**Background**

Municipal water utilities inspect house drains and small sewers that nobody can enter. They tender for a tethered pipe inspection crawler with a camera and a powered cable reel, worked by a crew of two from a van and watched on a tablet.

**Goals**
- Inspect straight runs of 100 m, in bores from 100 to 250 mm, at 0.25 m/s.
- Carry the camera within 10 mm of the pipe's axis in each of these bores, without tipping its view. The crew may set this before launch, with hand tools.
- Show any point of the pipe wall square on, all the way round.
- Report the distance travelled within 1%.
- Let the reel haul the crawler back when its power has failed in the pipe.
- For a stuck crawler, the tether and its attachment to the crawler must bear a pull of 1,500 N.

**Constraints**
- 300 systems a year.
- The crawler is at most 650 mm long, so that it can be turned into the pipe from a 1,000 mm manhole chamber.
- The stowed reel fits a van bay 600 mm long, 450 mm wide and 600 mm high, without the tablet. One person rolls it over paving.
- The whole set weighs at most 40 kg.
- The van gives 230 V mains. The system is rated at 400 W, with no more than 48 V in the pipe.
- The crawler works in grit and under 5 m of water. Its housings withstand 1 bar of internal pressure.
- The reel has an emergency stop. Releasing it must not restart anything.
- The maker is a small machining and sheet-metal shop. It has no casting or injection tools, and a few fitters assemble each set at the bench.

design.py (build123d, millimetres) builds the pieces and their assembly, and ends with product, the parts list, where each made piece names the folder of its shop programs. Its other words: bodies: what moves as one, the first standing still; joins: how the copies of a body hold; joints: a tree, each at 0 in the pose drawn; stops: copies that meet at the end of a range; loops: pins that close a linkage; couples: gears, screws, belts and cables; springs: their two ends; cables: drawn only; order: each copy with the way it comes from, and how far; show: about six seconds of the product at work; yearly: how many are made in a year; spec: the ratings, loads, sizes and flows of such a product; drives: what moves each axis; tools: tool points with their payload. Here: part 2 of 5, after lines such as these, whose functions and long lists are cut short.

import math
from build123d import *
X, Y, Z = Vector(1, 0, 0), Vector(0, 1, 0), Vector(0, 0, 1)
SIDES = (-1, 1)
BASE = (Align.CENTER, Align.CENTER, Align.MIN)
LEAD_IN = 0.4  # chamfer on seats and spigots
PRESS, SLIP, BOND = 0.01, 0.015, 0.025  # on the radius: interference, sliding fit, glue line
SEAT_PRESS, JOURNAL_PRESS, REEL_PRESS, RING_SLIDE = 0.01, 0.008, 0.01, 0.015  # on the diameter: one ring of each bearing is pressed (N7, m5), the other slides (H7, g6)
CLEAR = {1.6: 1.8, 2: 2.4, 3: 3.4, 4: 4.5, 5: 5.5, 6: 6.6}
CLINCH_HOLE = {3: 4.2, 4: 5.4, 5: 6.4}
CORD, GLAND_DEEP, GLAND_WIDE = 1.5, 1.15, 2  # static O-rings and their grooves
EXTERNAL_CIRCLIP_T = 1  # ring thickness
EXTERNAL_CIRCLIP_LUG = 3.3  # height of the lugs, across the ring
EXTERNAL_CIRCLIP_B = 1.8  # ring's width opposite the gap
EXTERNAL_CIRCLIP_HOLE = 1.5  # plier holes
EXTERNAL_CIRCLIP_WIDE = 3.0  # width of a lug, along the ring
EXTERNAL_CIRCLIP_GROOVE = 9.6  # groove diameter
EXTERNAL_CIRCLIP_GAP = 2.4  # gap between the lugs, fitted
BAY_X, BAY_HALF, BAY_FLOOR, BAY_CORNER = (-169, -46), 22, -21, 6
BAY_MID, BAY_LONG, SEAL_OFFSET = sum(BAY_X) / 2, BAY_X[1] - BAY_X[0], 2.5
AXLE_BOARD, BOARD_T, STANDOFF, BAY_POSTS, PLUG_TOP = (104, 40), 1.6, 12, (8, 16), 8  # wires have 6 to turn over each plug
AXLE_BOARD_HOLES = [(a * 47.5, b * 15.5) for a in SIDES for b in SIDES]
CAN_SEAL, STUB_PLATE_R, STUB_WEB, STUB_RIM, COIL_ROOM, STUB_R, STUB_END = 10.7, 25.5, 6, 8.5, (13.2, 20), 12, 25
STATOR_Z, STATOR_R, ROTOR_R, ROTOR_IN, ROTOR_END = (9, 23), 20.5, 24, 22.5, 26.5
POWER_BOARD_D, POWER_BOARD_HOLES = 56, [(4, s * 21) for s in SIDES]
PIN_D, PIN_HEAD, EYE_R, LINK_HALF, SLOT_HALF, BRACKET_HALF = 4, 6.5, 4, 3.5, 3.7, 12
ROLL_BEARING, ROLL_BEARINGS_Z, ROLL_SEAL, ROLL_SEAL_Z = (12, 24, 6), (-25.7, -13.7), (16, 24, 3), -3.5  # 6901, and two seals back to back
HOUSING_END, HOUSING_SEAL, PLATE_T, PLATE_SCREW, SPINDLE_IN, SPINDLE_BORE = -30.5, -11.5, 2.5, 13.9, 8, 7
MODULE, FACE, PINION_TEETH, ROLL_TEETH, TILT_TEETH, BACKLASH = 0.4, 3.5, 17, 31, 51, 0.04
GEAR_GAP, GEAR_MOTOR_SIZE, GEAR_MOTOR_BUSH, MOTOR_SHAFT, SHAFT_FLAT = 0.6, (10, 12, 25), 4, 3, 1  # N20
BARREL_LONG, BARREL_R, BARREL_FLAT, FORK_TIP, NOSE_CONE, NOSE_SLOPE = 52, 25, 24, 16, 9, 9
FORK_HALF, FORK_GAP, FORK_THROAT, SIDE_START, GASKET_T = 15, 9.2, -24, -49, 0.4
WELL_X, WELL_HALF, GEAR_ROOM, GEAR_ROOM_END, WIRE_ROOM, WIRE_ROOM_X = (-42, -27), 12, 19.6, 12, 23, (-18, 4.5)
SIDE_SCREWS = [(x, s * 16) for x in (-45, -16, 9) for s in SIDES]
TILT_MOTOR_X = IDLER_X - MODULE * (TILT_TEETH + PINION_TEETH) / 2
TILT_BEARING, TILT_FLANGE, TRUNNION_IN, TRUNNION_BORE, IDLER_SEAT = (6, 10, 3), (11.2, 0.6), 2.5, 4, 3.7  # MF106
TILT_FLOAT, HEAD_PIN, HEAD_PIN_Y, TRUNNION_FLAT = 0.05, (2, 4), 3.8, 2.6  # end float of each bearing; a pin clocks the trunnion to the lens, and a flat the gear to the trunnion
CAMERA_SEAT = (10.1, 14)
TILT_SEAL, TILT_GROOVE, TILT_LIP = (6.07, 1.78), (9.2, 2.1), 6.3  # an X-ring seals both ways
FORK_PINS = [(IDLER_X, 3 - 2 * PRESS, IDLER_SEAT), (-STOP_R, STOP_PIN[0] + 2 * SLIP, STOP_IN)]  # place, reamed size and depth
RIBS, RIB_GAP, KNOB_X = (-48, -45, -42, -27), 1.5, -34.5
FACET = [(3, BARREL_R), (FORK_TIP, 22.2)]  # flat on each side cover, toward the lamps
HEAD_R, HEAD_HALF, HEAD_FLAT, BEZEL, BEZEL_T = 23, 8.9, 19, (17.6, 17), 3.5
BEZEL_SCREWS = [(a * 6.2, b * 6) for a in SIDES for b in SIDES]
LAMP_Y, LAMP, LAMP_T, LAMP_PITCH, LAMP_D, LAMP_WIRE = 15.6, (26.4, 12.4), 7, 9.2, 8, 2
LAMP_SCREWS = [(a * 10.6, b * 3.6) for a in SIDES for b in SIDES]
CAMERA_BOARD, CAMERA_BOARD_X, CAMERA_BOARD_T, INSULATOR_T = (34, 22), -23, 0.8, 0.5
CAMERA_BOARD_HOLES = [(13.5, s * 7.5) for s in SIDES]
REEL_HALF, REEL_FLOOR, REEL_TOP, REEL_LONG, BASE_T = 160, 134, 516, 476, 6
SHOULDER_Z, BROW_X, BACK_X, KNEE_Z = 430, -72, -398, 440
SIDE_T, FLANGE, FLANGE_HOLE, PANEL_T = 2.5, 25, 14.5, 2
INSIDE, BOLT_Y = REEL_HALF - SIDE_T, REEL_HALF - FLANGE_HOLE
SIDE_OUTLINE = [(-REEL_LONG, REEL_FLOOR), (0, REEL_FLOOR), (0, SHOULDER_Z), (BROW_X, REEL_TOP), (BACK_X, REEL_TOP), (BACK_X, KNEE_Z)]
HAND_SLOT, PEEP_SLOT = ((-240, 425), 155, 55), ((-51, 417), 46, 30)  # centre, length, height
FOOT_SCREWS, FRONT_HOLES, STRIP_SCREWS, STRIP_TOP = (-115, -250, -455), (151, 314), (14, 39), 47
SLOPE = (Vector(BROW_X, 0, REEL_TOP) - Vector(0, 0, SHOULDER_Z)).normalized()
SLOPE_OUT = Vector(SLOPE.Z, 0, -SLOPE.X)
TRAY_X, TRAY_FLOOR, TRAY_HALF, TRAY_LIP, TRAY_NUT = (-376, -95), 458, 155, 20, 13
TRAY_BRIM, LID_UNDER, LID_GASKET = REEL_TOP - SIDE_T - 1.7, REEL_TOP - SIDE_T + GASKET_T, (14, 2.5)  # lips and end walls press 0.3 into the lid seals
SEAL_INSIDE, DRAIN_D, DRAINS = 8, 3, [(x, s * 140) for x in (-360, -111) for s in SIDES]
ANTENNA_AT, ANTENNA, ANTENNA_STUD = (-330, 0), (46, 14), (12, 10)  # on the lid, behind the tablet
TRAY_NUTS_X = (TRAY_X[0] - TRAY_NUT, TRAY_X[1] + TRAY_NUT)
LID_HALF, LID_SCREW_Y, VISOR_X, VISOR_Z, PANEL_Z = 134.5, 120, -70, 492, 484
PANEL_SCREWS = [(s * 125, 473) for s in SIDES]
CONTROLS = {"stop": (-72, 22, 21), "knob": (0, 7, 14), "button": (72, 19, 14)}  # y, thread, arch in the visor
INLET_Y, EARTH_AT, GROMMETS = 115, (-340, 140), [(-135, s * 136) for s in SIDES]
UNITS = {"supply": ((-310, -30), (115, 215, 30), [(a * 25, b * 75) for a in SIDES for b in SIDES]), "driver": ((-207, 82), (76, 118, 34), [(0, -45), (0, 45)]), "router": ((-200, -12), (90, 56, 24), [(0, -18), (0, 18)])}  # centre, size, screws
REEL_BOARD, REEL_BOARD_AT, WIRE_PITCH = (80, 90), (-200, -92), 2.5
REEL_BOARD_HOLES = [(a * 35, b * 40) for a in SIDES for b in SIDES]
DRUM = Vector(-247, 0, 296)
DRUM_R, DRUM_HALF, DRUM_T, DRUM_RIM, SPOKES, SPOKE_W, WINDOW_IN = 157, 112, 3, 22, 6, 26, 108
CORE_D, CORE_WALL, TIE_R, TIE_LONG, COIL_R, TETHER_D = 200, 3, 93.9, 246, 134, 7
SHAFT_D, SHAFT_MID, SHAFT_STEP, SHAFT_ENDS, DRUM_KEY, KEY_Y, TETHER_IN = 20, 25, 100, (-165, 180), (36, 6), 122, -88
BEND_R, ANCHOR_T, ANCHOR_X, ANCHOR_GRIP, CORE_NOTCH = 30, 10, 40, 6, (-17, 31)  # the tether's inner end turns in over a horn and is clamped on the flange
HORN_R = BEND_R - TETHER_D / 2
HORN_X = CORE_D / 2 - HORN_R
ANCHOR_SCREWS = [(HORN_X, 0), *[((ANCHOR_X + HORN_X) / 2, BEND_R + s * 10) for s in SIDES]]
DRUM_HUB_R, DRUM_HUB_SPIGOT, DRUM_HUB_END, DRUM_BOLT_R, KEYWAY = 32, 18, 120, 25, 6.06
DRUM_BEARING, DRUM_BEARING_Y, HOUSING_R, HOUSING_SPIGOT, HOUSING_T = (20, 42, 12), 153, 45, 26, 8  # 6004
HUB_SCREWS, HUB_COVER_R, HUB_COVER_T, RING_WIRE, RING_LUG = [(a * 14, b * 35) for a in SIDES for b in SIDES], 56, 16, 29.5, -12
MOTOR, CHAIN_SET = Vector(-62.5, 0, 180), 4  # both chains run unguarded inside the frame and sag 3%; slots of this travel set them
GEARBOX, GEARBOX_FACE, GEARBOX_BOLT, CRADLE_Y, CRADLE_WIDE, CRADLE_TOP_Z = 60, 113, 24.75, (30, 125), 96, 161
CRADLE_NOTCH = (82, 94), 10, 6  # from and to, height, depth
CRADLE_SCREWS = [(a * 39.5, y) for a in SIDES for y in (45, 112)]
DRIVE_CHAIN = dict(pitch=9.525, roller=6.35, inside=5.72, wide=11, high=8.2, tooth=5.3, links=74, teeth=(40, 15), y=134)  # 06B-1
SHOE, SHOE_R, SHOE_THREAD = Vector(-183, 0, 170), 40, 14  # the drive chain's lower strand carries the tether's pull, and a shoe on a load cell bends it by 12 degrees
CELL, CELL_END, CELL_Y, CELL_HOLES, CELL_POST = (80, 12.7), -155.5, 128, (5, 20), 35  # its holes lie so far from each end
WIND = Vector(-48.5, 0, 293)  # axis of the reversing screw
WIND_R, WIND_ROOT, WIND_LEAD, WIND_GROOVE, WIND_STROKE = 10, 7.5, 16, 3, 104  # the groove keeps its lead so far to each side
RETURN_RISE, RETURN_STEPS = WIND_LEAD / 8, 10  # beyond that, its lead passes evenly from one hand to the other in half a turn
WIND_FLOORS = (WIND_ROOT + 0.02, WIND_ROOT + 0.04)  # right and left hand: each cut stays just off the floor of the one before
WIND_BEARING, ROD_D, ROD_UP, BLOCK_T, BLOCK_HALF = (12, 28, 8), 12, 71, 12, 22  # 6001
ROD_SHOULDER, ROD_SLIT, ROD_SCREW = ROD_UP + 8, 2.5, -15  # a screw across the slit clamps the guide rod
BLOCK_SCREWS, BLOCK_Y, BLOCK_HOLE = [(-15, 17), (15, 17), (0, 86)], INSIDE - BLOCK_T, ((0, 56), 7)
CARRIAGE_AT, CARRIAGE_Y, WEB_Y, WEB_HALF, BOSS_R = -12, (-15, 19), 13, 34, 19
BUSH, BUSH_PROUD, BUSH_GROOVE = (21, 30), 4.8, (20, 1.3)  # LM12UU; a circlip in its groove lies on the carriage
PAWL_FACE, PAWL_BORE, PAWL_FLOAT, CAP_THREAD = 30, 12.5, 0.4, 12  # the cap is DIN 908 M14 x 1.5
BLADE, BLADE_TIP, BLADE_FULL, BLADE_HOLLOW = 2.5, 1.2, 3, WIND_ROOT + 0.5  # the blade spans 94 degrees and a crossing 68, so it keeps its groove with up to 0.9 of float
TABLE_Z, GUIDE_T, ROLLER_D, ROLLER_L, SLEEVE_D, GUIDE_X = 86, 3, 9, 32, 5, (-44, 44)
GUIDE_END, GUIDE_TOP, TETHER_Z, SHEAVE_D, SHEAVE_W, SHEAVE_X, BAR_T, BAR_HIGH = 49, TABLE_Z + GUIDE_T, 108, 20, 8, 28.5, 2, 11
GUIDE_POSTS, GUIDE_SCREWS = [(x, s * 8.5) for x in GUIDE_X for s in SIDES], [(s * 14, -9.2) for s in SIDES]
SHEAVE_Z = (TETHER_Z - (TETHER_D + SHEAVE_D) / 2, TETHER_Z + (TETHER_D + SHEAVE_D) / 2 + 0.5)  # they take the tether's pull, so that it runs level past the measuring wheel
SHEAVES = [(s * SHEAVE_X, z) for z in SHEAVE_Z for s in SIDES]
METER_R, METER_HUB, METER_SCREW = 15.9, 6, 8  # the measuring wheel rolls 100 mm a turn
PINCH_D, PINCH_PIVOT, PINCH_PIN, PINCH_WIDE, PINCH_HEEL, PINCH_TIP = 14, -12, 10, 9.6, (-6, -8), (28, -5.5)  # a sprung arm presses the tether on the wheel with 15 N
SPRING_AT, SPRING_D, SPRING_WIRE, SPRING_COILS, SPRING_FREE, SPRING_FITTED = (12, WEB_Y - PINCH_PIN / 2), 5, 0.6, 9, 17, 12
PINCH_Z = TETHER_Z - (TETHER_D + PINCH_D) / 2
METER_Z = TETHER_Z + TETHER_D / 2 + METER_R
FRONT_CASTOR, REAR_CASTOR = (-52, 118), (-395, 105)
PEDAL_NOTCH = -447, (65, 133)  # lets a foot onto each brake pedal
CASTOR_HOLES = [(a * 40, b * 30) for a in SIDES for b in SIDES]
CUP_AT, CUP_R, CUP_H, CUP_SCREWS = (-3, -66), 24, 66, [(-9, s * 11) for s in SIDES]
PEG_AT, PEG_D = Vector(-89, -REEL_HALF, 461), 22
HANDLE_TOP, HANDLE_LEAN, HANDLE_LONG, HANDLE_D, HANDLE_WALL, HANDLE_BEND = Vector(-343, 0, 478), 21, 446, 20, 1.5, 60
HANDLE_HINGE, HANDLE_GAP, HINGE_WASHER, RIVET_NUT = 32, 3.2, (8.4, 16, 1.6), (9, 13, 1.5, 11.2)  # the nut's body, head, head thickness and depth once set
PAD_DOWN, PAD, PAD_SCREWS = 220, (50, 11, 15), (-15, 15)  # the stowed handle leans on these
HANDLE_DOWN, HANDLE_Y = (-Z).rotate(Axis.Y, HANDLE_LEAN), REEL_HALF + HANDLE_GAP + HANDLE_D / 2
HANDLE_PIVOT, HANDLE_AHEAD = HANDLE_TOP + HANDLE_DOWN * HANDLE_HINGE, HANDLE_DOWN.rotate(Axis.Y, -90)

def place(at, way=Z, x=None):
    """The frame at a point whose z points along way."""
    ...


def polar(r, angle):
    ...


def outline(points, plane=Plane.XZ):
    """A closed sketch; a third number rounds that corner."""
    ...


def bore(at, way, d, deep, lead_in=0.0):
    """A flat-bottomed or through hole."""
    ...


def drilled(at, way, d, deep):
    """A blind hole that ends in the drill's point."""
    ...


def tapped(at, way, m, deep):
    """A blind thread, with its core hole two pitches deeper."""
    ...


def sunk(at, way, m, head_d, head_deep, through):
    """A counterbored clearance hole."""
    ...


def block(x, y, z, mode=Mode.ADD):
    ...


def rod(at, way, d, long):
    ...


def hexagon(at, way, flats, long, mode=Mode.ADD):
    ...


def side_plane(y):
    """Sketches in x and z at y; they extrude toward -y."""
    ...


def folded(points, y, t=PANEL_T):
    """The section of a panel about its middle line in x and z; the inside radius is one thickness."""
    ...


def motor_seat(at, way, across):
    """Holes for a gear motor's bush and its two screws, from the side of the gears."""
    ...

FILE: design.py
# ---- Camera fork and head: x forward from the tilt axis
def barrel_profile():
    return [(-BARREL_LONG, 0), (-BARREL_LONG, BARREL_R - 2.5), (2.5 - BARREL_LONG, BARREL_R), (NOSE_CONE, BARREL_R), (FORK_TIP, BARREL_R - 2), (FORK_TIP, 0)]


def nose_profile():
    half = [(-BARREL_LONG, BARREL_FLAT), (FORK_TIP - NOSE_SLOPE, BARREL_FLAT), (FORK_TIP, BARREL_FLAT - NOSE_SLOPE)]
    return half + [(x, -z) for x, z in half[::-1]]


def gear_room(y):
    with BuildSketch(side_plane(y)) as sketch:
        with Locations(((WELL_X[0] + GEAR_ROOM_END) / 2, 0)):
            RectangleRounded(GEAR_ROOM_END - WELL_X[0], 2 * WELL_HALF, 5.2)
    return sketch.sketch


def make_fork():
    with BuildPart() as fork:
        revolve(outline(barrel_profile(), Plane.XY), Axis.X)
        extrude(outline(nose_profile()), amount=BARREL_R, both=True, mode=Mode.INTERSECT)
        for s in SIDES:
            block((SIDE_START, FORK_TIP), (s * FORK_HALF, s * BARREL_R), (-BARREL_R, BARREL_R), Mode.SUBTRACT)
        block((FORK_THROAT, FORK_TIP), (-FORK_GAP, FORK_GAP), (-BARREL_R, BARREL_R), Mode.SUBTRACT)
        with BuildSketch(side_plane(FORK_HALF - PLATE_T)):  # well for the tilt motor
            with Locations((sum(WELL_X) / 2, 0)):
                RectangleRounded(WELL_X[1] - WELL_X[0], 2 * WELL_HALF, 5.2)
        extrude(amount=2 * FORK_HALF, mode=Mode.SUBTRACT)
        for x in RIBS:  # cooling ribs beside the valve
            block((x - RIB_GAP / 2, x + RIB_GAP / 2), (-FORK_HALF, FORK_HALF), (BARREL_FLAT - 1, BARREL_R), Mode.SUBTRACT)
        bore((-BARREL_LONG, 0, 0), X, ROLL_SEAL[0] - 2 * PRESS, SPINDLE_IN, LEAD_IN)
        bore((-BARREL_LONG, 0, 0), X, SPINDLE_BORE, 12)
        bore((KNOB_X, 0, BARREL_FLAT), -Z, 5, BARREL_FLAT - WELL_HALF + 2)
        motor_seat(Vector(TILT_MOTOR_X, FORK_HALF, 0), -Y, X)
        bore((TILT_MOTOR_X, FORK_HALF, 8.5), -Y, 3, PLATE_T)
        for x, d, deep in FORK_PINS:
            bore((x, FORK_HALF, 0), -Y, d, deep)
            bore((x, FORK_HALF, 0), -Y, round(d - 0.2, 1), deep + 0.6)
        bore((0, FORK_HALF, 0), -Y, TILT_LIP, 2 * FORK_HALF)
        for s in SIDES:
            bore((0, s * FORK_HALF, 0), -Y * s, 12, TILT_FLANGE[1])
            bore((0, s * (FORK_HALF - TILT_FLANGE[1]), 0), -Y * s, TILT_BEARING[1] + RING_SLIDE, TILT_BEARING[2] - TILT_FLANGE[1], 0.25)
            bore((0, s * FORK_HALF, 0), -Y * s, TILT_GROOVE[0], TILT_BEARING[2] + TILT_GROOVE[1])
            for x, z in SIDE_SCREWS:
                tapped((x, s * FORK_HALF, z), -Y * s, 2, 4)
            for z, y in LAMP_SCREWS:
                if y < 0:
                    tapped((FORK_TIP, s * (LAMP_Y + y), z), -X, 1.6, 3.2)
        for x, z in CAMERA_BOARD_HOLES:
            tapped((CAMERA_BOARD_X + x, -FORK_HALF, z), Y, 2, 4)
    return fork.part


def make_side_cover():
    face = FORK_HALF + GASKET_T
    with BuildPart() as cover:
        revolve(outline(barrel_profile(), Plane.XY), Axis.X)
        extrude(outline(nose_profile()), amount=BARREL_R, both=True, mode=Mode.INTERSECT)
        block((SIDE_START + 0.2, FORK_TIP), (face, BARREL_R + 1), (-19.2, 19.2), Mode.INTERSECT)
        extrude(outline([*FACET, (FORK_TIP, BARREL_R)], Plane.XY), amount=BARREL_R, both=True, mode=Mode.SUBTRACT)
        extrude(gear_room(GEAR_ROOM), amount=GEAR_ROOM, mode=Mode.SUBTRACT)
        with BuildSketch(side_plane(WIRE_ROOM)):  # the head's wires bend into the trunnion here
            with Locations((sum(WIRE_ROOM_X) / 2, 0)):
                SlotOverall(WIRE_ROOM_X[1] - WIRE_ROOM_X[0], 7)
        extrude(amount=WIRE_ROOM, mode=Mode.SUBTRACT)
        for x, z in SIDE_SCREWS:
            sunk((x, BARREL_R, z), -Y, 2, 4.2, BARREL_R - face - 1.6, BARREL_R)
        bore((SIDE_START + 4.5, BARREL_R, 0), -Y, 2, 1.5)
        bore((FORK_TIP, LAMP_Y + LAMP_WIRE, 0), -X, 2, 6)
        for z, y in LAMP_SCREWS:
            if y > 0:
                tapped((FORK_TIP, LAMP_Y + y, z), -X, 1.6, 3.1)
    return cover.part


def make_side_gasket():
    """Cut from 0.5 sheet, which the cover squeezes to its gap."""
    half = [(SIDE_START + 0.2, 19.2), (NOSE_CONE + 2, 19.2), (FORK_TIP, 14.5)]
    with BuildPart() as gasket:
        extrude(outline(half + [(x, -z) for x, z in half[::-1]], side_plane(0.5)), amount=0.5)
        extrude(gear_room(0.5), amount=0.5, mode=Mode.SUBTRACT)
        for x, z in SIDE_SCREWS:
            bore((x, 0, z), Y, CLEAR[2], 0.5)
    return gasket.part


def make_lamp_gasket():
    """Seals round the lamp's wire hole; 0.5 sheet, squeezed like the side gasket."""
    with BuildPart() as gasket:
        with BuildSketch():
            RectangleRounded(*LAMP, 2.6)
            with Locations(*LAMP_SCREWS):
                Circle(CLEAR[1.6] / 2, mode=Mode.SUBTRACT)
            with Locations((0, LAMP_WIRE)):
                Circle(1, mode=Mode.SUBTRACT)
        extrude(amount=0.5)
    return gasket.part


def make_lamp_housing():
    with BuildPart() as housing:
        with BuildSketch():
            RectangleRounded(*LAMP, 2.6)
        extrude(amount=LAMP_T)
        for deep, d in ((1, LAMP_D + 1), (5.5, LAMP_D)):
            with BuildSketch(Plane.XY.offset(LAMP_T)):
                SlotCenterToCenter(LAMP_PITCH, d)
            extrude(amount=-deep, mode=Mode.SUBTRACT)
        for x, y in LAMP_SCREWS:
            sunk((x, y, LAMP_T), -Z, 1.6, 3.2, 1.6, LAMP_T)
        bore((0, LAMP_WIRE, 0), Z, 2, 2)
    return housing.part


def make_head():
    """z is the tilt axis."""
    with BuildPart() as head:
        revolve(outline([(0, -HEAD_HALF), (HEAD_R - 1.5, -HEAD_HALF), (HEAD_R, 1.5 - HEAD_HALF), (HEAD_R, HEAD_HALF - 1.5), (HEAD_R - 1.5, HEAD_HALF), (0, HEAD_HALF)]), Axis.Z)
        block((HEAD_FLAT, HEAD_R), (-HEAD_R, HEAD_R), (-HEAD_HALF, HEAD_HALF), Mode.SUBTRACT)
        with BuildSketch(Plane.YZ.offset(HEAD_FLAT - 2.5)):  # scoops above and below the lens
            with Locations((15, 0), (-15, 0)):
                RectangleRounded(9, 9, 2.2)
        extrude(amount=3, mode=Mode.SUBTRACT)
        bore((0, 0, -HEAD_HALF), Z, TRUNNION_BORE + 0.5, 2 * HEAD_HALF)
        for s in SIDES:  # each trunnion slides in by hand to this shoulder and is bonded, so no force passes through its bearing
            bore((0, 0, s * HEAD_HALF), -Z * s, TILT_BEARING[0] + 2 * BOND, HEAD_HALF - TRUNNION_IN, LEAD_IN)
        for d, deep in ((13.5, 0.8), CAMERA_SEAT, (TRUNNION_BORE, HEAD_FLAT)):
            bore((HEAD_FLAT, 0, 0), -X, d, deep)
        bore((HEAD_FLAT, 0, HEAD_PIN_Y), -X, HEAD_PIN[0] + 2 * BOND, HEAD_FLAT)
        for y, z in BEZEL_SCREWS:
            tapped((HEAD_FLAT, y, z), -X, 1.6, 3.8)
    return head.part


def make_lens_bezel():
    with BuildPart() as bezel:
        with BuildSketch():
            RectangleRounded(*BEZEL, 2.5)
        extrude(amount=BEZEL_T)
        bore((0, 0, BEZEL_T), -Z, 8.5, BEZEL_T, 1)
        bore((0, 0, 0), Z, 10.1, 1.5)
        for x, y in BEZEL_SCREWS:
            sunk((x, y, BEZEL_T), -Z, 1.6, 3.2, 1.6, BEZEL_T)
    return bezel.part


def make_trunnion():
    r, end, collar = (TILT_BEARING[0] + JOURNAL_PRESS) / 2, FORK_HALF + GEAR_GAP + FACE, FORK_HALF + TILT_FLOAT
    with BuildPart() as trunnion:
        revolve(outline([(TRUNNION_BORE / 2, TRUNNION_IN), (r - LEAD_IN, TRUNNION_IN), (r, TRUNNION_IN + LEAD_IN), (r, collar), (r + 0.6, collar), (r + 0.6, FORK_HALF + GEAR_GAP), (r, FORK_HALF + GEAR_GAP),
                         (r, end - LEAD_IN), (r - LEAD_IN, end), (TRUNNION_BORE / 2, end)]), Axis.Z)
        block((TRUNNION_FLAT, r), (-r, r), (FORK_HALF + GEAR_GAP, end), Mode.SUBTRACT)
        with BuildSketch(Plane.YZ):  # slot for the head's pin
            with Locations((0, HEAD_PIN_Y / 2 + 0.1)):
                SlotCenterToCenter(HEAD_PIN_Y, HEAD_PIN[0] + 2 * BOND, rotation=90)
        extrude(amount=r, mode=Mode.SUBTRACT)
    return trunnion.part


# ---- Circuit boards
def bare_board(size, holes, hole_d=3.2, thick=BOARD_T):
    with BuildPart() as board:
        with BuildSketch():
            if isinstance(size, tuple):
                RectangleRounded(*size, 3)
            else:
                Circle(size / 2)
            with Locations(*holes):
                Circle(hole_d / 2, mode=Mode.SUBTRACT)
        extrude(amount=thick)
    return board.part


def make_axle_board():
    return bare_board(AXLE_BOARD, AXLE_BOARD_HOLES)


def make_power_board():
    return bare_board(POWER_BOARD_D, POWER_BOARD_HOLES)


def make_camera_board():
    return bare_board(CAMERA_BOARD, CAMERA_BOARD_HOLES, 2.2, CAMERA_BOARD_T)


def make_board_insulator():
    """Lies between the camera board and the fork, and reaches 0.3 over the rim of the motor's well."""
    (long, wide), well = CAMERA_BOARD, WELL_X[1] - CAMERA_BOARD_X
    with BuildPart() as sheet:
        with BuildSketch():
            with Locations(((long / 2 + well - 3) / 2, 0)):
                RectangleRounded(long / 2 - well + 3, wide + 1.6, 1)
            with Locations((sum(WELL_X) / 2 - CAMERA_BOARD_X, 0)):
                RectangleRounded(WELL_X[1] - WELL_X[0] - 0.6, 2 * WELL_HALF - 0.6, 4.9, mode=Mode.SUBTRACT)
            with Locations(*CAMERA_BOARD_HOLES):
                Circle(2.2 / 2, mode=Mode.SUBTRACT)
        extrude(amount=INSULATOR_T)
    return sheet.part


def make_reel_board():
    return bare_board(REEL_BOARD, REEL_BOARD_HOLES)


# ---- Reel frame
def side_web():
    """The flat part of a side plate: the four flanged edges stand in by one bend."""
    corners, count = [Vector(*p) for p in SIDE_OUTLINE], len(SIDE_OUTLINE)
    lines = []
    for k in range(count):
        way = (corners[(k + 1) % count] - corners[k]).normalized()
        lines.append((corners[k] + way.rotate(Axis.Z, 90) * (2 * SIDE_T if k < 4 else 0), way))
    return [p + u * ((q - p).cross(v).Z / u.cross(v).Z) for (p, u), (q, v) in zip(lines[-1:] + lines, lines)]

def side_flanges(side):
    """Bottom, front, slope and top: start, end, how far each end reaches on to close its corner, and the holes as (x, z, d)."""
    web = side_web()
    ways = [(b - a).normalized() for a, b in zip(web, web[1:5])]
    mitres = [0] + [SIDE_T * math.tan(math.radians(u.get_angle(v)) / 2) - 0.3 for u, v in zip(ways, ways[1:])] + [0]
    holes = [[(x, REEL_FLOOR, CLINCH_HOLE[5]) for x in FOOT_SCREWS], [(0, z, 5) for z in FRONT_HOLES[side < 0:]],
             [(SLOPE.X * s, SHOULDER_Z + SLOPE.Z * s, CLINCH_HOLE[5]) for s in STRIP_SCREWS], [(x, REEL_TOP, CLEAR[4]) for x in TRAY_NUTS_X]]
    return [(web[k], web[k + 1], mitres[k], mitres[k + 1], holes[k]) for k in range(4)]


def handle_pad(along=0):
    return HANDLE_TOP + HANDLE_DOWN * (PAD_DOWN + along) + HANDLE_AHEAD * (HANDLE_D + PAD[1]) / 2


def side_holes(side):
    holes = [(DRUM.X, DRUM.Z, 2 * HOUSING_SPIGOT + 0.3)] + [(DRUM.X + x, DRUM.Z + z, CLEAR[5]) for x, z in HUB_SCREWS]
    holes += [(p.X, p.Z, d) for p, d in ((HANDLE_PIVOT, 8.2), (PEG_AT, CLEAR[6]), *[(handle_pad(s), CLEAR[4]) for s in PAD_SCREWS])]
    return holes + ([(MOTOR.X, MOTOR.Z, 14), (PEG_AT.X, PEG_AT.Z + 14, 4)] if side > 0 else [])


def side_slots(side):
    return [HAND_SLOT] + ([PEEP_SLOT] if side > 0 else []) + [((WIND.X + x, WIND.Z + z), CLEAR[5] + CHAIN_SET / 2, CLEAR[5]) for x, z in BLOCK_SCREWS]


def side_plate(side):
    """The outer face lies on y = 0; the flanges turn toward the middle of the reel."""
    inward, t = Y * -side, SIDE_T
    with BuildPart() as plate:
        with BuildSketch(Plane.XZ):
            Polygon(*[(p.X, p.Y) for p in side_web()], align=None)
            for x, z, d in side_holes(side):
                with Locations((x, z)):
                    Circle(d / 2, mode=Mode.SUBTRACT)
            if side < 0:
                with Locations((DRUM.X + RING_WIRE - 4, DRUM.Z)):  # notch for the slip ring's lead
                    SlotCenterToCenter(8, 5, mode=Mode.SUBTRACT)
            for centre, long, high in side_slots(side):
                with Locations(centre):
                    SlotOverall(long, high, mode=Mode.SUBTRACT)
        extrude(amount=t, dir=inward)
        for a, b, before, after, holes in side_flanges(side):
            start, way, long = Vector(a.X, 0, a.Y), Vector(b.X - a.X, 0, b.Y - a.Y).normalized(), (b - a).length
            out = Vector(way.Z, 0, -way.X)
            across = lambda at: Plane(at, out, out.cross(inward))
            with BuildSketch(across(start)):
                with Locations((0, 2 * t)):
                    Circle(2 * t)
                    Circle(t, mode=Mode.SUBTRACT)
                Polygon((0, 0), (2 * t, 0), (2 * t, 2 * t), (0, 2 * t), align=None, mode=Mode.INTERSECT)
            extrude(amount=long, dir=way)
            extrude(outline([(t, 2 * t), (2 * t, 2 * t), (2 * t, FLANGE), (t, FLANGE)], across(start - way * before)), amount=long + before + after, dir=way)
            for x, z, d in holes:
                bore(Vector(x, 0, z) + inward * FLANGE_HOLE, -out, d, t)
    return plate.part


def make_near_side_plate():
    return side_plate(-1)


def make_far_side_plate():
    return side_plate(1)


def castor_screws():
    return [(x + u, s * y + v) for x, y in (FRONT_CASTOR, REAR_CASTOR) for s in SIDES for u, v in CASTOR_HOLES]


def base_threads():
    return ([(x, y, 6) for x, y in castor_screws()] + [(MOTOR.X + x, y, 5) for x, y in CRADLE_SCREWS] + [(CUP_AT[0] + x, CUP_AT[1] + y, 5) for x, y in CUP_SCREWS])


def cell_posts():
    return [(CELL_END - CELL[0] + x, CELL_Y) for x in CELL_HOLES]


def make_base_plate():
    with BuildPart() as base:
        with BuildSketch():
            with Locations((-REEL_LONG / 2, 0)):
                RectangleRounded(REEL_LONG + 2, 2 * REEL_HALF + 2, 3)
            deep, (near, far) = PEDAL_NOTCH
            with Locations(*[(deep - 30, s * (near + far) / 2) for s in SIDES]):
                RectangleRounded(60, far - near, 10, mode=Mode.SUBTRACT)
            for x, y, d in base_threads() + [(x, s * BOLT_Y, CLEAR[5]) for x in FOOT_SCREWS for s in SIDES] + [(x, y, CLEAR[5]) for x, y in cell_posts()]:
                with Locations((x, y)):
                    Circle(d / 2, mode=Mode.SUBTRACT)
        extrude(amount=BASE_T)
    return base.part


def tray_line():
    (rear, front), top, floor = TRAY_X, TRAY_BRIM - PANEL_T / 2, TRAY_FLOOR + PANEL_T / 2
    return [(rear - TRAY_LIP, top), (rear + PANEL_T / 2, top), (rear + PANEL_T / 2, floor), (front - PANEL_T / 2, floor), (front - PANEL_T / 2, top), (front + TRAY_LIP, top)]


def tray_nuts(y):
    return [(x, s * y) for x in TRAY_NUTS_X for s in SIDES]


def unit_screws(*names):
    return [(x + u, y + v) for (x, y), _, holes in (UNITS[name] for name in names or UNITS) for u, v in holes]


def reel_board_posts():
    return [(REEL_BOARD_AT[0] + x, REEL_BOARD_AT[1] + y) for x, y in REEL_BOARD_HOLES]


def make_tray():
    """A folded box: the front wall is the control panel, the floor carries the electrics."""
    (rear, front), t, wall = TRAY_X, PANEL_T, TRAY_HALF - PANEL_T / 2
    with BuildPart() as tray:
        extrude(folded(tray_line(), TRAY_HALF), amount=2 * TRAY_HALF, dir=-Y)
        for s in SIDES:
            block(TRAY_X, (s * (TRAY_HALF - 2 * t), s * TRAY_HALF), (TRAY_FLOOR, TRAY_FLOOR + 2 * t), Mode.SUBTRACT)
        ends = folded([(-wall, TRAY_BRIM), (-wall, TRAY_FLOOR + t / 2), (wall, TRAY_FLOOR + t / 2), (wall, TRAY_BRIM)], 0)
        extrude(ends.rotate(Axis.Z, 90).moved(Pos(rear + 2 * t, 0, 0)), amount=front - rear - 4 * t, dir=X)
        for s in SIDES:
            block((rear + t + 0.3, front - t - 0.3), (s * (TRAY_HALF - t), s * TRAY_HALF), (TRAY_FLOOR + 2 * t, TRAY_BRIM))
        for y, z in PANEL_SCREWS:
            bore((front, y, z), -X, CLEAR[5], t)
        for x, y in tray_nuts(BOLT_Y) + tray_nuts(LID_SCREW_Y):
            bore((x, y, TRAY_BRIM), -Z, CLINCH_HOLE[4], PANEL_T)
        for y, thread, _ in CONTROLS.values():
            bore((TRAY_X[1], y, PANEL_Z), -X, thread + 0.3, PANEL_T)
        bore((TRAY_X[0], INLET_Y, PANEL_Z), X, 19.3, PANEL_T)
        for points, d in ((unit_screws(), CLEAR[4]), (reel_board_posts(), CLINCH_HOLE[3]), (GROMMETS, 16), ([EARTH_AT], 4), (DRAINS, DRAIN_D)):
            for x, y in points:
                bore((x, y, TRAY_FLOOR), Z, d, PANEL_T)
    return tray.part


def make_lid_gasket():
    """Lies on a lip of the tray from one lid seal to the other, and the lid squeezes it by 0.4."""
    with BuildPart() as gasket:
        with BuildSketch():
            Rectangle(LID_GASKET[0], 2 * (REEL_HALF - FLANGE - SEAL_INSIDE))
            with Locations((0, LID_SCREW_Y), (0, -LID_SCREW_Y)):
                Circle(CLEAR[4] / 2, mode=Mode.SUBTRACT)
        extrude(amount=LID_GASKET[1])
    return gasket.part


def lid_line():
    top = LID_UNDER + PANEL_T / 2
    return [(BACK_X, top), (VISOR_X - PANEL_T / 2, top), (VISOR_X - PANEL_T / 2, VISOR_Z)]


def make_lid():
    with BuildPart() as lid:
        extrude(folded(lid_line(), LID_HALF), amount=2 * LID_HALF, dir=-Y)
        for y, _, arch in CONTROLS.values():
            bore((VISOR_X, y, PANEL_Z), -X, 2 * arch, PANEL_T)
        for x, y in tray_nuts(LID_SCREW_Y):
            bore((x, y, REEL_TOP), -Z, CLEAR[4], SIDE_T)
        bore((*ANTENNA_AT, REEL_TOP), -Z, ANTENNA_STUD[0] + 0.3, SIDE_T)
    return lid.part


def on_slope(s, y=0, out=0):
    return Vector(0, y, SHOULDER_Z) + SLOPE * s + SLOPE_OUT * out


def strip_line():
    top, knee = on_slope(STRIP_TOP, out=PANEL_T / 2), on_slope(3, out=PANEL_T / 2)
    return [(top.X, top.Z), (knee.X, knee.Z), (knee.X, knee.Z - 11)]


def make_front_strip():
    with BuildPart() as strip:
        extrude(folded(strip_line(), REEL_HALF - 6), amount=2 * (REEL_HALF - 6), dir=-Y)
        for s in SIDES:  # the lip hangs between the side plates
            with Locations(place(on_slope(6, s * (LID_HALF + 15)), -SLOPE, SLOPE_OUT)):
                Box(30, 30, 30, align=BASE, mode=Mode.SUBTRACT)
            for up in STRIP_SCREWS:
                bore(on_slope(up, s * BOLT_Y), SLOPE_OUT, CLEAR[5], PANEL_T)
    return strip.part


def make_handle():
    """The legs run along z from the ends, which stay open and are deburred; y is across the reel."""
    with BuildPart() as handle:
        with BuildLine() as path:
            FilletPolyline((0, -HANDLE_Y, 0), (0, -HANDLE_Y, HANDLE_LONG), (0, HANDLE_Y, HANDLE_LONG), (0, HANDLE_Y, 0), radius=HANDLE_BEND)
        with BuildSketch():
            with Locations((0, -HANDLE_Y)):
                Circle(HANDLE_D / 2)
                Circle(HANDLE_D / 2 - HANDLE_WALL, mode=Mode.SUBTRACT)
        sweep(path=path.wire())
        bore((0, -HANDLE_Y, HANDLE_HINGE), Y, RIVET_NUT[0], 2 * HANDLE_Y)
    return handle.part


def make_handle_pad():
    with BuildPart() as pad:
        with BuildSketch():
            SlotOverall(*PAD[:2])
        extrude(amount=PAD[2])
        for x in PAD_SCREWS:
            tapped((x, 0, 0), Z, 4, 11)
    return pad.part


def make_peg():
    """The handle comes to rest on it when it is swung right over."""
    r = PEG_D / 2
    with BuildPart() as peg:
        revolve(outline([(3, 0), (16, 0), (16, 5), (15, 6), (r, 6), (r, 38), (r - 1, 39), (6, 39), (6, 16), (3, 16)]), Axis.Z)
    return peg.part


def make_cup():
    """Holds the tether's plug when the crawler is off."""
    with BuildPart() as cup:
        revolve(outline([(0, 0), (CUP_R, 0), (CUP_R, CUP_H), (CUP_R - 2.5, CUP_H), (CUP_R - 2.5, 5), (0, 5)]), Axis.Z)
        for x, y in CUP_SCREWS:
            bore((x, y, 0), Z, CLEAR[5], 5)
    return cup.part


# ---- Drum
def drum_bolts():
    return [polar(DRUM_BOLT_R, 45 + 90 * k) for k in range(4)]


def tie_rods():
    return [polar(TIE_R, 45 + 90 * k) for k in range(4)]


def make_drum_flange():
    with BuildPart() as flange:
        with BuildSketch(mode=Mode.PRIVATE) as windows:
            Circle(DRUM_R - DRUM_RIM)
            Circle(WINDOW_IN, mode=Mode.SUBTRACT)
            with PolarLocations(DRUM_R / 2, SPOKES):
                Rectangle(DRUM_R, SPOKE_W, mode=Mode.SUBTRACT)
            fillet(windows.vertices(), 8)
        with BuildSketch():
            Circle(DRUM_R)
            add(windows.sketch, mode=Mode.SUBTRACT)
            Circle(DRUM_HUB_SPIGOT + 0.15, mode=Mode.SUBTRACT)
            for points, m in ((drum_bolts() + ANCHOR_SCREWS, 5), (tie_rods(), 6)):
                with Locations(*points):
                    Circle(CLEAR[m] / 2, mode=Mode.SUBTRACT)
        extrude(amount=DRUM_T)
    return flange.part


def make_drum_core():
    (start, end), deep = CORE_NOTCH, ANCHOR_T + 1 - DRUM_HALF
    with BuildPart() as core:
        Cylinder(CORE_D / 2, 2 * DRUM_HALF)
        Cylinder(CORE_D / 2 - CORE_WALL, 2 * DRUM_HALF, mode=Mode.SUBTRACT)
        extrude(outline([(-start, -DRUM_HALF), (-start, deep, 3.2), (-end, deep, 3.2), (-end, -DRUM_HALF)], Plane.YZ), amount=CORE_D, dir=X, mode=Mode.SUBTRACT)  # notch for the anchor's horn
    return core.part


def make_tether_anchor():
    """z = 0 lies on the flange. The horn runs on from the core's surface; the groove is 1 shallower than the tether, whose aramid is knotted behind it."""
    far = ANCHOR_SCREWS[2][1] + 6
    with BuildPart() as anchor:
        with BuildSketch():
            with BuildLine():
                FilletPolyline((HORN_X, HORN_R), (HORN_X, far), (ANCHOR_X, far), (ANCHOR_X, -HORN_R), (HORN_X, -HORN_R), radius=4)
                CenterArc((HORN_X, 0), HORN_R, -90, 180)
            make_face()
        extrude(amount=-ANCHOR_T)
        block((ANCHOR_X, HORN_X), (HORN_R, HORN_R + TETHER_D), (-ANCHOR_GRIP, 0), Mode.SUBTRACT)
        fillet(anchor.edges().filter_by(Axis.Z).sort_by_distance((HORN_X, HORN_R, -ANCHOR_T))[0], 3.2)
        for x, y in ANCHOR_SCREWS:
            bore((x, y, 0), -Z, 5, ANCHOR_T)
    return anchor.part


def make_drum_hub():
    r = SHAFT_D / 2 + SLIP
    with BuildPart() as hub:
        revolve(outline([(r + 0.6, SHAFT_STEP), (DRUM_HUB_R, SHAFT_STEP), (DRUM_HUB_R, DRUM_HALF), (DRUM_HUB_SPIGOT, DRUM_HALF), (DRUM_HUB_SPIGOT, DRUM_HUB_END - 0.6), (DRUM_HUB_SPIGOT - 0.6, DRUM_HUB_END), (r, DRUM_HUB_END), (r, SHAFT_STEP + 0.6)]), Axis.Z)
        block((0, SHAFT_D / 2 + 2.8), (-KEYWAY / 2, KEYWAY / 2), (SHAFT_STEP, DRUM_HUB_END), Mode.SUBTRACT)
        for x, y in drum_bolts():
            bore((x, y, SHAFT_STEP), Z, 5, DRUM_HALF - SHAFT_STEP)
    return hub.part


def make_drum_shaft():
    r, (near, far) = (SHAFT_D + REEL_PRESS) / 2, SHAFT_ENDS
    with BuildPart() as shaft:
        revolve(outline([(0, near), (r - 0.6, near), (r, near + 0.6), (r, -SHAFT_STEP), (SHAFT_MID / 2, -SHAFT_STEP), (SHAFT_MID / 2, SHAFT_STEP), (r, SHAFT_STEP), (r, far - 0.6), (r - 0.6, far), (0, far)]), Axis.Z)
        with BuildSketch(Plane.YZ.offset(SHAFT_D / 2 - 3.5)):
            with Locations((0, KEY_Y), (0, -KEY_Y)):
                SlotOverall(*DRUM_KEY, rotation=90)
        extrude(amount=4, mode=Mode.SUBTRACT)
        drilled((0, 0, near), Z, 10, TETHER_IN - near + 6)  # the tether's cores run to the slip ring
        bore((SHAFT_MID / 2, 0, TETHER_IN), -X, 8, SHAFT_MID / 2)
        drilled((0, 0, far), -Z, 10, 16)
        block((-5, 5), (-5, 5), (far - 12, far), Mode.SUBTRACT)  # socket for a hand crank
    return shaft.part


def make_bearing_housing():
    """z = 0 is the inner face of the side plate."""
    seat, stop, end = (DRUM_BEARING[1] + RING_SLIDE) / 2, DRUM_BEARING_Y + DRUM_BEARING[2] - INSIDE, 10.5
    with BuildPart() as housing:
        revolve(outline([(seat + 0.6, -HOUSING_T), (HOUSING_R, -HOUSING_T), (HOUSING_R, 0), (HOUSING_SPIGOT, 0), (HOUSING_SPIGOT, end - 1), (HOUSING_SPIGOT - 1, end), (seat - 3, end), (seat - 3, stop), (seat, stop), (seat, 0.6 - HOUSING_T)]), Axis.Z)
        for x, y in HUB_SCREWS:
            bore((x, y, 0), -Z, 5, HOUSING_T)
        bore((RING_WIRE, 0, 0), -Z, 5, HOUSING_T)
    return housing.part


def make_hub_cover():
    with BuildPart() as cover:
        revolve(outline([(32, 0), (HUB_COVER_R, 0), (HUB_COVER_R, 9), (HUB_COVER_R - 7, HUB_COVER_T), (0, HUB_COVER_T), (0, HUB_COVER_T - 2), (8.1, HUB_COVER_T - 2), (8.1, 12), (32, 12)]), Axis.Z)
        bore((RING_LUG, 0, 12), Z, 3.2, 2)  # keeps the slip ring's case from turning
        for x, y in HUB_SCREWS:
            sunk((x, y, HUB_COVER_T), -Z, 5, 9.5, 5, HUB_COVER_T)
    return cover.part


def make_motor_cradle():
    """x from the gearbox's axis, z from the base plate."""
    high, floor = CRADLE_TOP_Z - REEL_FLOOR, MOTOR.Z - GEARBOX / 2 - REEL_FLOOR
    with BuildPart() as cradle:
        block((-CRADLE_WIDE / 2, CRADLE_WIDE / 2), CRADLE_Y, (0, high))
        half = GEARBOX / 2 + 0.2
        block((-half, half), (CRADLE_Y[0], GEARBOX_FACE), (floor, high), Mode.SUBTRACT)
        block((-18, 18), CRADLE_Y, (floor, high), Mode.SUBTRACT)
        for s in SIDES:
            bore((s * half, GEARBOX_FACE - 3, high), -Z, 6.5, high - floor)  # corner reliefs
            bore((s * GEARBOX_BOLT, CRADLE_Y[1], MOTOR.Z - GEARBOX_BOLT - REEL_FLOOR), -Y, CLEAR[5], CRADLE_Y[1] - GEARBOX_FACE + 1)
        for wide, deep in ((9.5, 16.5), (CLEAR[5], high)):
            with BuildSketch(Plane.XY.offset(high)):
                with Locations(*CRADLE_SCREWS):
                    SlotCenterToCenter(CHAIN_SET, wide)
            extrude(amount=-deep, mode=Mode.SUBTRACT)
        (start, end), tall, deep = CRADLE_NOTCH
        extrude(outline([(start, -4), (end, -4), (end, tall, 2.2), (start, tall, 2.2)], Plane.YZ.offset(CRADLE_WIDE / 2)), amount=deep, dir=-X, mode=Mode.SUBTRACT)  # clears the end of a castor's screw
    return cradle.part


def make_chain_shoe():
    """Origin on top of the load cell's free end."""
    long, half, top = sum(CELL_HOLES), CELL[1] / 2, REEL_FLOOR + CELL_POST + CELL[1]
    far = DRIVE_CHAIN["y"] - CELL_Y + half
    with BuildPart() as shoe:
        with BuildSketch(side_plane(far)):
            with Locations((SHOE.X - CELL_END, SHOE.Z - top)):
                Circle(SHOE_R)
            Rectangle(long, SHOE_R, align=(Align.MAX, Align.MIN), mode=Mode.INTERSECT)
        extrude(amount=far + half)
        for x in CELL_HOLES:
            tapped((-x, 0, 0), Z, 4, SHOE_THREAD)
    return shoe.part


# ---- Level wind
def make_end_block():
    """z = 0 faces the middle of the reel, y is up from the reversing screw."""
    top, half = BLOCK_SCREWS[2][1] + 7, BLOCK_HALF
    with BuildPart() as part:
        extrude(outline([(-half, -half, 14), (half, -half, 14), (half, ROD_SHOULDER, 3), (7, ROD_SHOULDER, 3.2), (7, top, 4), (-7, top, 4), (-7, ROD_SHOULDER, 3.2), (-half, ROD_SHOULDER, 3)], Plane.XY), amount=BLOCK_T)
        with BuildSketch():
            with Locations((0, 36)):
                RectangleRounded(26, 24, 6)
            with Locations(BLOCK_HOLE[0]):
                Circle(BLOCK_HOLE[1] / 2)
        extrude(amount=BLOCK_T, mode=Mode.SUBTRACT)
        bore((0, 0, 0), Z, WIND_BEARING[1] + RING_SLIDE, WIND_BEARING[2], LEAD_IN)
        bore((0, 0, 0), Z, WIND_BEARING[1] - 4, BLOCK_T)
        bore((0, ROD_UP, 0), Z, ROD_D + 2 * PRESS, BLOCK_T, LEAD_IN)
        block((-half, 0), (ROD_UP - ROD_SLIT / 2, ROD_UP + ROD_SLIT / 2), (0, BLOCK_T), Mode.SUBTRACT)
        bore((ROD_SCREW, ROD_SHOULDER, BLOCK_T / 2), -Y, CLEAR[4], ROD_SHOULDER - ROD_UP)
        tapped((ROD_SCREW, ROD_UP - ROD_SLIT / 2, BLOCK_T / 2), -Y, 4, 8.5)
        for x, y in BLOCK_SCREWS:
            bore((x, y, 0), Z, 5, BLOCK_T)
    return part.part


def wind_groove(left):
    """One turn of the groove, from z = 0 on +x."""
    half, floor = WIND_GROOVE / 2, WIND_FLOORS[left]
    with BuildPart() as groove:
        path = Edge.make_helix(WIND_LEAD, WIND_LEAD, WIND_R, lefthand=left)
        sweep(outline([(floor, -half), (WIND_R + 1, -half), (WIND_R + 1, half), (floor, half)]), path, is_frenet=True)
    return groove.part


def return_line():
    """Angle and height along the return, from the end of the right-hand groove to the start of the left-hand one."""
    return [(180 * t, WIND_STROKE + 4 * RETURN_RISE * t * (1 - t)) for t in (k / RETURN_STEPS for k in range(RETURN_STEPS + 1))]


def wind_return():
    """Both walls run on from the helices without a step, and swing the pawl through 32 degrees; it keeps 0.2 of play all the way."""
    half = WIND_GROOVE / 2
    with BuildPart() as groove:
        loft([outline([(WIND_ROOT, z - half), (WIND_R + 1, z - half), (WIND_R + 1, z + half), (WIND_ROOT, z + half)], Plane.XZ.rotated((0, 0, angle))) for angle, z in return_line()])
    return groove.part


def wind_blank():
    r, end = (WIND_BEARING[0] + REEL_PRESS) / 2, BLOCK_Y + WIND_BEARING[2]
    half = [(WIND_R, BLOCK_Y - 2), (WIND_ROOT, BLOCK_Y - 1), (WIND_ROOT, BLOCK_Y), (r, BLOCK_Y), (r, end - LEAD_IN), (r - LEAD_IN, end), (0, end)]
    return [(radius, -z) for radius, z in half[::-1]] + half


def make_reversing_screw():
    """One endless groove: right hand out, left hand back."""
    with BuildPart() as screw:
        revolve(outline(wind_blank(), Plane.YZ), Axis.Z)
        for left in (False, True):
            turn = wind_groove(left).rotate(Axis.Z, 180 * left)
            for z in range(-WIND_STROKE, WIND_STROKE, WIND_LEAD):
                add(turn.moved(Pos(0, 0, z)), mode=Mode.SUBTRACT)
        for flip in (0, 180):
            add(wind_return().rotate(Axis.X, flip), mode=Mode.SUBTRACT)
    return screw.part


def make_carriage():
    """Origin on the screw's axis, in the plane of the tether."""
    near, far = CARRIAGE_Y
    with BuildPart() as carriage:
        with BuildSketch(side_plane(far)) as nut:
            Circle(BOSS_R)
            Polygon(polar(BOSS_R, -70), (PAWL_FACE, -11), (PAWL_FACE, 11), polar(BOSS_R, 70), align=None)
        extrude(amount=far - near)
        with BuildSketch(side_plane(far)) as web:
            add(nut.sketch_local)
            with Locations((0, METER_Z / 2)):
                SlotCenterToCenter(METER_Z, 2 * BOSS_R, rotation=90)
            half = [(BOSS_R, ROD_UP - BOSS_R), (WEB_HALF, ROD_UP - 4), (WEB_HALF, SHEAVE_Z[1] + 5), (BOSS_R / 2, METER_Z + BOSS_R)]  # wings for the sheaves
            Polygon(*half, *[(-x, z) for x, z in half[::-1]], align=None)
            fillet([web.vertices().sort_by_distance((x, z, 0))[0] for x, z in ((BOSS_R, 14), half[0], (-BOSS_R, half[0][1]))], 5.5)
        extrude(amount=far - WEB_Y)
        extrude(outline([(-BOSS_R, ROD_UP - BOSS_R, BOSS_R - 1), (BOSS_R, ROD_UP - BOSS_R, BOSS_R - 1), (BOSS_R, TABLE_Z), (-BOSS_R, TABLE_Z)], side_plane(far)), amount=far - near)
        bore((0, near, 0), Y, 2 * WIND_R + 0.3, far - near, LEAD_IN)
        bore((0, near, ROD_UP), Y, BUSH[0] + 2 * BOND, far - near, LEAD_IN)
        bore((PAWL_FACE, 0, 0), -X, PAWL_BORE, PAWL_FACE)
        bore((PAWL_FACE, 0, 0), -X, 14, CAP_THREAD + 2.5)
        bore((0, far, METER_Z), -Y, 9, far - WEB_Y)
        for x, z in [(PINCH_PIVOT, PINCH_Z), *SHEAVES]:
            bore((x, far, z), -Y, 3, far - WEB_Y)
        for x, y in GUIDE_SCREWS:
            tapped((x, y, TABLE_Z), -Z, 3, 6)
    return carriage.part


def make_pawl():
    """Its pointed blade wraps round the groove's floor, so that it bridges the crossings."""
    r, root = PAWL_BORE / 2 - 0.05, WIND_R + 0.4
    side = [(6, BLADE_TIP / 2), (BLADE_FULL, BLADE / 2), (-BLADE_FULL, BLADE / 2), (-6, BLADE_TIP / 2)]
    with BuildPart() as pawl:
        rod((0, 0, root), Z, 2 * r, PAWL_FACE - CAP_THREAD - PAWL_FLOAT - root)
        extrude(outline(side + [(-x, -y) for x, y in side], Plane.XY.offset(root)), amount=root / 2 + 1, dir=-Z)
        bore((0, r, 0), -Y, 2 * BLADE_HOLLOW, 2 * r)
    return pawl.part


def make_guide_plate():
    """Forked at both ends, so that the tether touches only rollers, however steeply it leaves."""
    near, slot = CARRIAGE_Y[0], SHEAVE_W + 1
    with BuildPart() as plate:
        with BuildSketch():
            with Locations((0, (near + WEB_Y) / 2)):
                RectangleRounded(2 * GUIDE_END, WEB_Y - near, 3)
            with Locations((GUIDE_END, 0), (-GUIDE_END, 0)):
                RectangleRounded(2 * (GUIDE_END - BOSS_R), slot, 1.5, mode=Mode.SUBTRACT)
            with Locations(*GUIDE_POSTS, *GUIDE_SCREWS):
                Circle(3.2 / 2, mode=Mode.SUBTRACT)
            with Locations(SPRING_AT):
                Circle(SPRING_D / 2 + 0.25, mode=Mode.SUBTRACT)
        extrude(amount=GUIDE_T)
    return plate.part


def strap(apart, wide, thick):
    with BuildPart() as part:
        with BuildSketch():
            RectangleRounded(apart + wide, wide, 3)
            with Locations((apart / 2, 0), (-apart / 2, 0)):
                Circle(3.2 / 2, mode=Mode.SUBTRACT)
        extrude(amount=thick)
    return part.part


def make_guide_strap():
    """Ties the tops of two upright rollers."""
    return strap(2 * GUIDE_POSTS[1][1], ROLLER_D, GUIDE_T)


def make_sheave_bar():
    """Ties the near ends of two sheaves' axles."""
    return strap(2 * SHEAVE_X, BAR_HIGH, BAR_T)


def make_sheave():
    r, hole = SHEAVE_D / 2, SLEEVE_D / 2 + 0.1
    half = [(hole, WEB_Y - 0.2), (ROLLER_D / 2, WEB_Y - 0.2), (ROLLER_D / 2, SHEAVE_W / 2), (r - 0.5, SHEAVE_W / 2), (r, SHEAVE_W / 2 - 0.5)]
    with BuildPart() as sheave:
        revolve(outline(half + [(x, -z) for x, z in half[::-1]]), Axis.Z)
    return sheave.part


def make_pinch_arm():
    """Origin on its pivot; heel and tip meet the guide plate at the ends of its swing."""
    roller, spring = -PINCH_PIVOT, SPRING_AT[0] - PINCH_PIVOT
    with BuildPart() as arm:
        extrude(outline([PINCH_HEEL, PINCH_TIP, (PINCH_TIP[0], 4, 2), (-4.5, 4, 3)], side_plane(PINCH_WIDE / 2)), amount=PINCH_WIDE, dir=-Y)
        for x, d in ((0, PIN_D + 0.02), (roller, 3)):
            bore((x, PINCH_WIDE / 2, 0), -Y, d, PINCH_WIDE)
        bore((spring, 0, TABLE_Z + SPRING_FITTED - PINCH_Z), -Z, SPRING_D + 1, SPRING_FITTED)
    return arm.part


def make_pinch_spring():
    return make_ring(SPRING_D - 2 * SPRING_WIRE, SPRING_D, SPRING_FITTED)


def make_guide_roller():
    r, hole, long = ROLLER_D / 2, SLEEVE_D / 2 + 0.05, ROLLER_L - 0.4
    with BuildPart() as roller:
        revolve(outline([(hole, 0), (r - 0.5, 0), (r, 0.5), (r, long - 0.5), (r - 0.5, long), (hole, long)]), Axis.Z)
    return roller.part


def make_measuring_wheel():
    """Knurled on its rim."""
    with BuildPart() as wheel:
        revolve(outline([(2 + SLIP, -4), (METER_R - 0.5, -4), (METER_R, -3.5), (METER_R, 3.5), (METER_R - 0.5, 4), (METER_HUB, 4), (METER_HUB, WEB_Y - 1), (2 + SLIP, WEB_Y - 1)]), Axis.Z)
        bore((0, 0, METER_SCREW), X, 3, METER_HUB)
    return wheel.part


# ---- Standard parts
KEYS = {1.6: 1.5, 2: 1.5, 3: 2.5, 4: 3, 5: 4, 6: 5}


def shank(m, long):
    return [(0, -long), (0.38 * m, -long), (m / 2, 0.12 * m - long), (m / 2, 0)]


def make_cap_screw(m, long):
    r = {1.6: 3, 2: 3.8, 3: 5.5, 4: 7, 5: 8.5}[m] / 2
    with BuildPart() as screw:
        revolve(outline(shank(m, long) + [(r, 0), (r, 0.9 * m), (r - 0.08 * m, m), (0, m)]), Axis.Z)
        hexagon((0, 0, m), -Z, KEYS[m], 0.55 * m, Mode.SUBTRACT)
    return screw.part


def make_button_screw(m, long, flange=0):
    r, high, key = {3: (2.85, 1.65, 2), 4: (3.8, 2.2, 2.5), 5: (4.75, 2.75, 3), 6: (5.25, 3.3, 4)}[m]
    with BuildPart() as screw:
        with BuildSketch(Plane.XZ):
            with BuildLine():
                Polyline((0.48 * r, high), (0, high), *shank(m, long), (r, 0), (r, 0.15 * high))
                RadiusArc((r, 0.15 * high), (0.48 * r, high), -r)
            make_face()
        revolve(axis=Axis.Z)
        if flange:
            rod((0, 0, 0), Z, flange, m / 5)
        hexagon((0, 0, high), -Z, key, 0.6 * high, Mode.SUBTRACT)
    return screw.part

def make_countersunk_screw(m, long):
    with BuildPart() as screw:
        revolve(outline(shank(m, long)[:-1] + [(m / 2, -0.62 * m), (1.12 * m, 0), (0, 0)]), Axis.Z)
        hexagon((0, 0, 0), -Z, KEYS[m] - 0.5, 0.45 * m, Mode.SUBTRACT)
    return screw.part


def make_threaded_rod(m, long):
    with BuildPart() as stud:
        revolve(outline(shank(m, long) + [(0, 0)]), Axis.Z)
    return stud.part


def make_set_screw(m, long):
    with BuildPart() as screw:
        revolve(outline(shank(m, long) + [(0, 0)]), Axis.Z)
        hexagon((0, 0, 0), -Z, m / 2, 0.55 * m, Mode.SUBTRACT)
    return screw.part


def make_shoulder_screw(d, shoulder, m, long, head, high, key=0):
    """Slotted, or with a socket for that key."""
    with BuildPart() as screw:
        revolve(outline([*shank(m, shoulder + long)[:-1], (m / 2, -shoulder), (d / 2 - 0.02, -shoulder), (d / 2 - 0.02, 0), (head / 2, 0), (head / 2, high - 0.5), (head / 2 - 0.5, high), (0, high)]), Axis.Z)
        if key:
            hexagon((0, 0, high), -Z, key, high - 0.5, Mode.SUBTRACT)
        else:
            block((-head, head), (-0.5, 0.5), (high - 1, high), Mode.SUBTRACT)
    return screw.part


def make_lock_nut(m):
    flats, steel, high = {3: (5.5, 2.4, 4), 4: (7, 3.2, 5), 6: (10, 5.2, 7)}[m]
    with BuildPart() as nut:
        hexagon((0, 0, 0), Z, flats, steel)
        rod((0, 0, 0), Z, 0.94 * flats, high)
        bore((0, 0, 0), Z, m, high)
    return nut.part


def make_panel_nut(m, flats, high):
    with BuildPart() as nut:
        hexagon((0, 0, 0), Z, flats, high)
        bore((0, 0, 0), Z, m, high)
    return nut.part


def make_ring(inside, outside, high):
    with BuildPart() as ring:
        rod((0, 0, 0), Z, outside, high)
        if inside:
            bore((0, 0, 0), Z, inside, high)
    return ring.part


def make_clinch_nut(m):
    with BuildPart() as nut:
        rod((0, 0, 0), Z, {4: 7.9, 5: 8.7}[m], 2)
        rod((0, 0, 0), -Z, CLINCH_HOLE[m], 0.9)
        bore((0, 0, -1), Z, m, 3)
    return nut.part


def make_rivet_nut():
    body, head, head_t, deep = RIVET_NUT
    with BuildPart() as nut:
        revolve(outline([(3.6, head_t), (head / 2, head_t), (head / 2, 0), (body / 2, 0), (body / 2, -deep), (3, -deep), (3, 6.5 - deep), (3.6, 6.5 - deep)]), Axis.Z)
    return nut.part


def make_ring_terminal():
    with BuildPart() as terminal:
        rod((0, 0, 0), Z, 8, 0.75)
        block((0, 9), (-2, 2), (0, 0.75))
        rod((7, 0, 2.2), X, 4.3, 10)
        bore((0, 0, 0), Z, 4.3, 0.75)
    return terminal.part


def make_standoff(m, flats, long):
    with BuildPart() as standoff:
        hexagon((0, 0, 0), Z, flats, long)
        rod((0, 0, 0), -Z, m, m + 3)
        bore((0, 0, long), -Z, m, m + 4)
    return standoff.part


def make_bearing_ring(size, outer):
    d, outside, wide = size
    race = d + 0.32 * (outside - d)
    a, b = ((race + 0.2) / 2, outside / 2) if outer else (d / 2, race / 2)
    with BuildPart() as ring:
        revolve(outline([(a, 0), (b - 0.25, 0), (b, 0.25), (b, wide - 0.25), (b - 0.25, wide), (a, wide)] if outer else [(a + 0.2, 0), (b, 0), (b, wide), (a + 0.2, wide), (a, wide - 0.2), (a, 0.2)]), Axis.Z)
        if outer and size == TILT_BEARING:
            add(make_ring(2 * a, *TILT_FLANGE))
    return ring.part


def make_lip_seal(size):
    d, outside, wide = size
    r, rim, t = d / 2, outside / 2, (outside - d) / 7
    with BuildPart() as seal:
        revolve(outline([(rim, 0), (rim, wide), (r + 0.4 * t, wide), (r - 0.1, 0.3 * wide), (r + 0.8 * t, 0.2 * wide), (r + 1.2 * t, wide - t), (rim - t, wide - t), (rim - t, 0)]), Axis.Z)
    return seal.part


def make_o_ring(inside, cord=CORD):
    with BuildPart() as ring:
        Torus((inside + cord) / 2, cord / 2)
    return ring.part


def make_x_ring(inside, cord):
    lobes = [(a * cord / 2, b * cord / 2) for a, b in ((-1, -0.6), (-0.6, -1), (0, -0.75), (0.6, -1), (1, -0.6), (0.75, 0))]
    with BuildPart() as ring:
        revolve(outline([((inside + cord) / 2 + s * r, s * z) for s in SIDES for r, z in lobes]), Axis.Z)
    return ring.part


def make_cover_seal():
    with BuildPart() as seal:
        with BuildSketch(mode=Mode.PRIVATE) as track:
            RectangleRounded(BAY_LONG + 2 * SEAL_OFFSET, 2 * (BAY_HALF + SEAL_OFFSET), BAY_CORNER + SEAL_OFFSET)
        path = track.wire()
        with BuildSketch(Plane(path @ 0, z_dir=path % 0)):
            Circle(CORD / 2)
        sweep(path=path)
    return seal.part


def make_external_circlip_ring(groove=EXTERNAL_CIRCLIP_GROOVE):
    inner = groove / 2  # it sits on the groove's floor
    across = EXTERNAL_CIRCLIP_GAP / 2 + EXTERNAL_CIRCLIP_WIDE / 2  # from the middle to a plier hole
    with BuildPart() as ring:
        with BuildSketch() as flat:
            with Locations((0, 0.2 * EXTERNAL_CIRCLIP_B)):
                Circle(inner + 0.8 * EXTERNAL_CIRCLIP_B)  # off centre: the ring thins towards its lugs
            with Locations((-across, -0.6 * inner), (across, -0.6 * inner)):
                Rectangle(EXTERNAL_CIRCLIP_WIDE, inner + EXTERNAL_CIRCLIP_LUG, align=(Align.CENTER, Align.MAX))
            Circle(inner + EXTERNAL_CIRCLIP_LUG, mode=Mode.INTERSECT)
            Circle(inner, mode=Mode.SUBTRACT)
            Rectangle(EXTERNAL_CIRCLIP_GAP, inner + 2 * EXTERNAL_CIRCLIP_LUG, align=(Align.CENTER, Align.MAX), mode=Mode.SUBTRACT)
            fillet(flat.vertices(), 0.15 * EXTERNAL_CIRCLIP_B)
            down = math.sqrt((inner + EXTERNAL_CIRCLIP_LUG - EXTERNAL_CIRCLIP_HOLE) ** 2 - across**2)
            with Locations((-across, -down), (across, -down)):
                Circle(EXTERNAL_CIRCLIP_HOLE / 2, mode=Mode.SUBTRACT)  # for the pliers
        extrude(amount=EXTERNAL_CIRCLIP_T)
    return ring.part


def make_key():
    with BuildPart() as key:
        with BuildSketch():
            SlotOverall(DRUM_KEY[0] - 0.2, DRUM_KEY[1])
        extrude(amount=DRUM_KEY[1])
    return key.part


# ---- Bought units of the crawler
def make_stator():
    (z0, z1), teeth = STATOR_Z, 12
    with BuildPart() as stator:
        with BuildSketch(Plane.XY.offset(z0)):
            Circle(STATOR_R)
            with PolarLocations(STATOR_R - 2, teeth, 15):
                Rectangle(8, 1.2, mode=Mode.SUBTRACT)
            Circle(STUB_R, mode=Mode.SUBTRACT)
        extrude(amount=z1 - z0)
        with BuildSketch(Plane.XY.offset(z0 - 1.8)):  # coils
            with PolarLocations(16.7, teeth):
                Rectangle(5, 6.4)
        extrude(amount=z1 - z0 + 3.6)
    return stator.part


def make_rotor():
    with BuildPart() as rotor:
        rod((0, 0, STATOR_Z[0]), Z, 2 * ROTOR_R, ROTOR_END - STATOR_Z[0])
        bore((0, 0, STATOR_Z[0]), Z, 2 * ROTOR_IN, ROTOR_END)
        with BuildSketch(Plane.XY.offset(STATOR_Z[0])):  # magnets
            with PolarLocations(STATOR_R + 1.4, 14):
                Rectangle(2, 7)
        extrude(amount=STATOR_Z[1] - STATOR_Z[0])
    return rotor.part
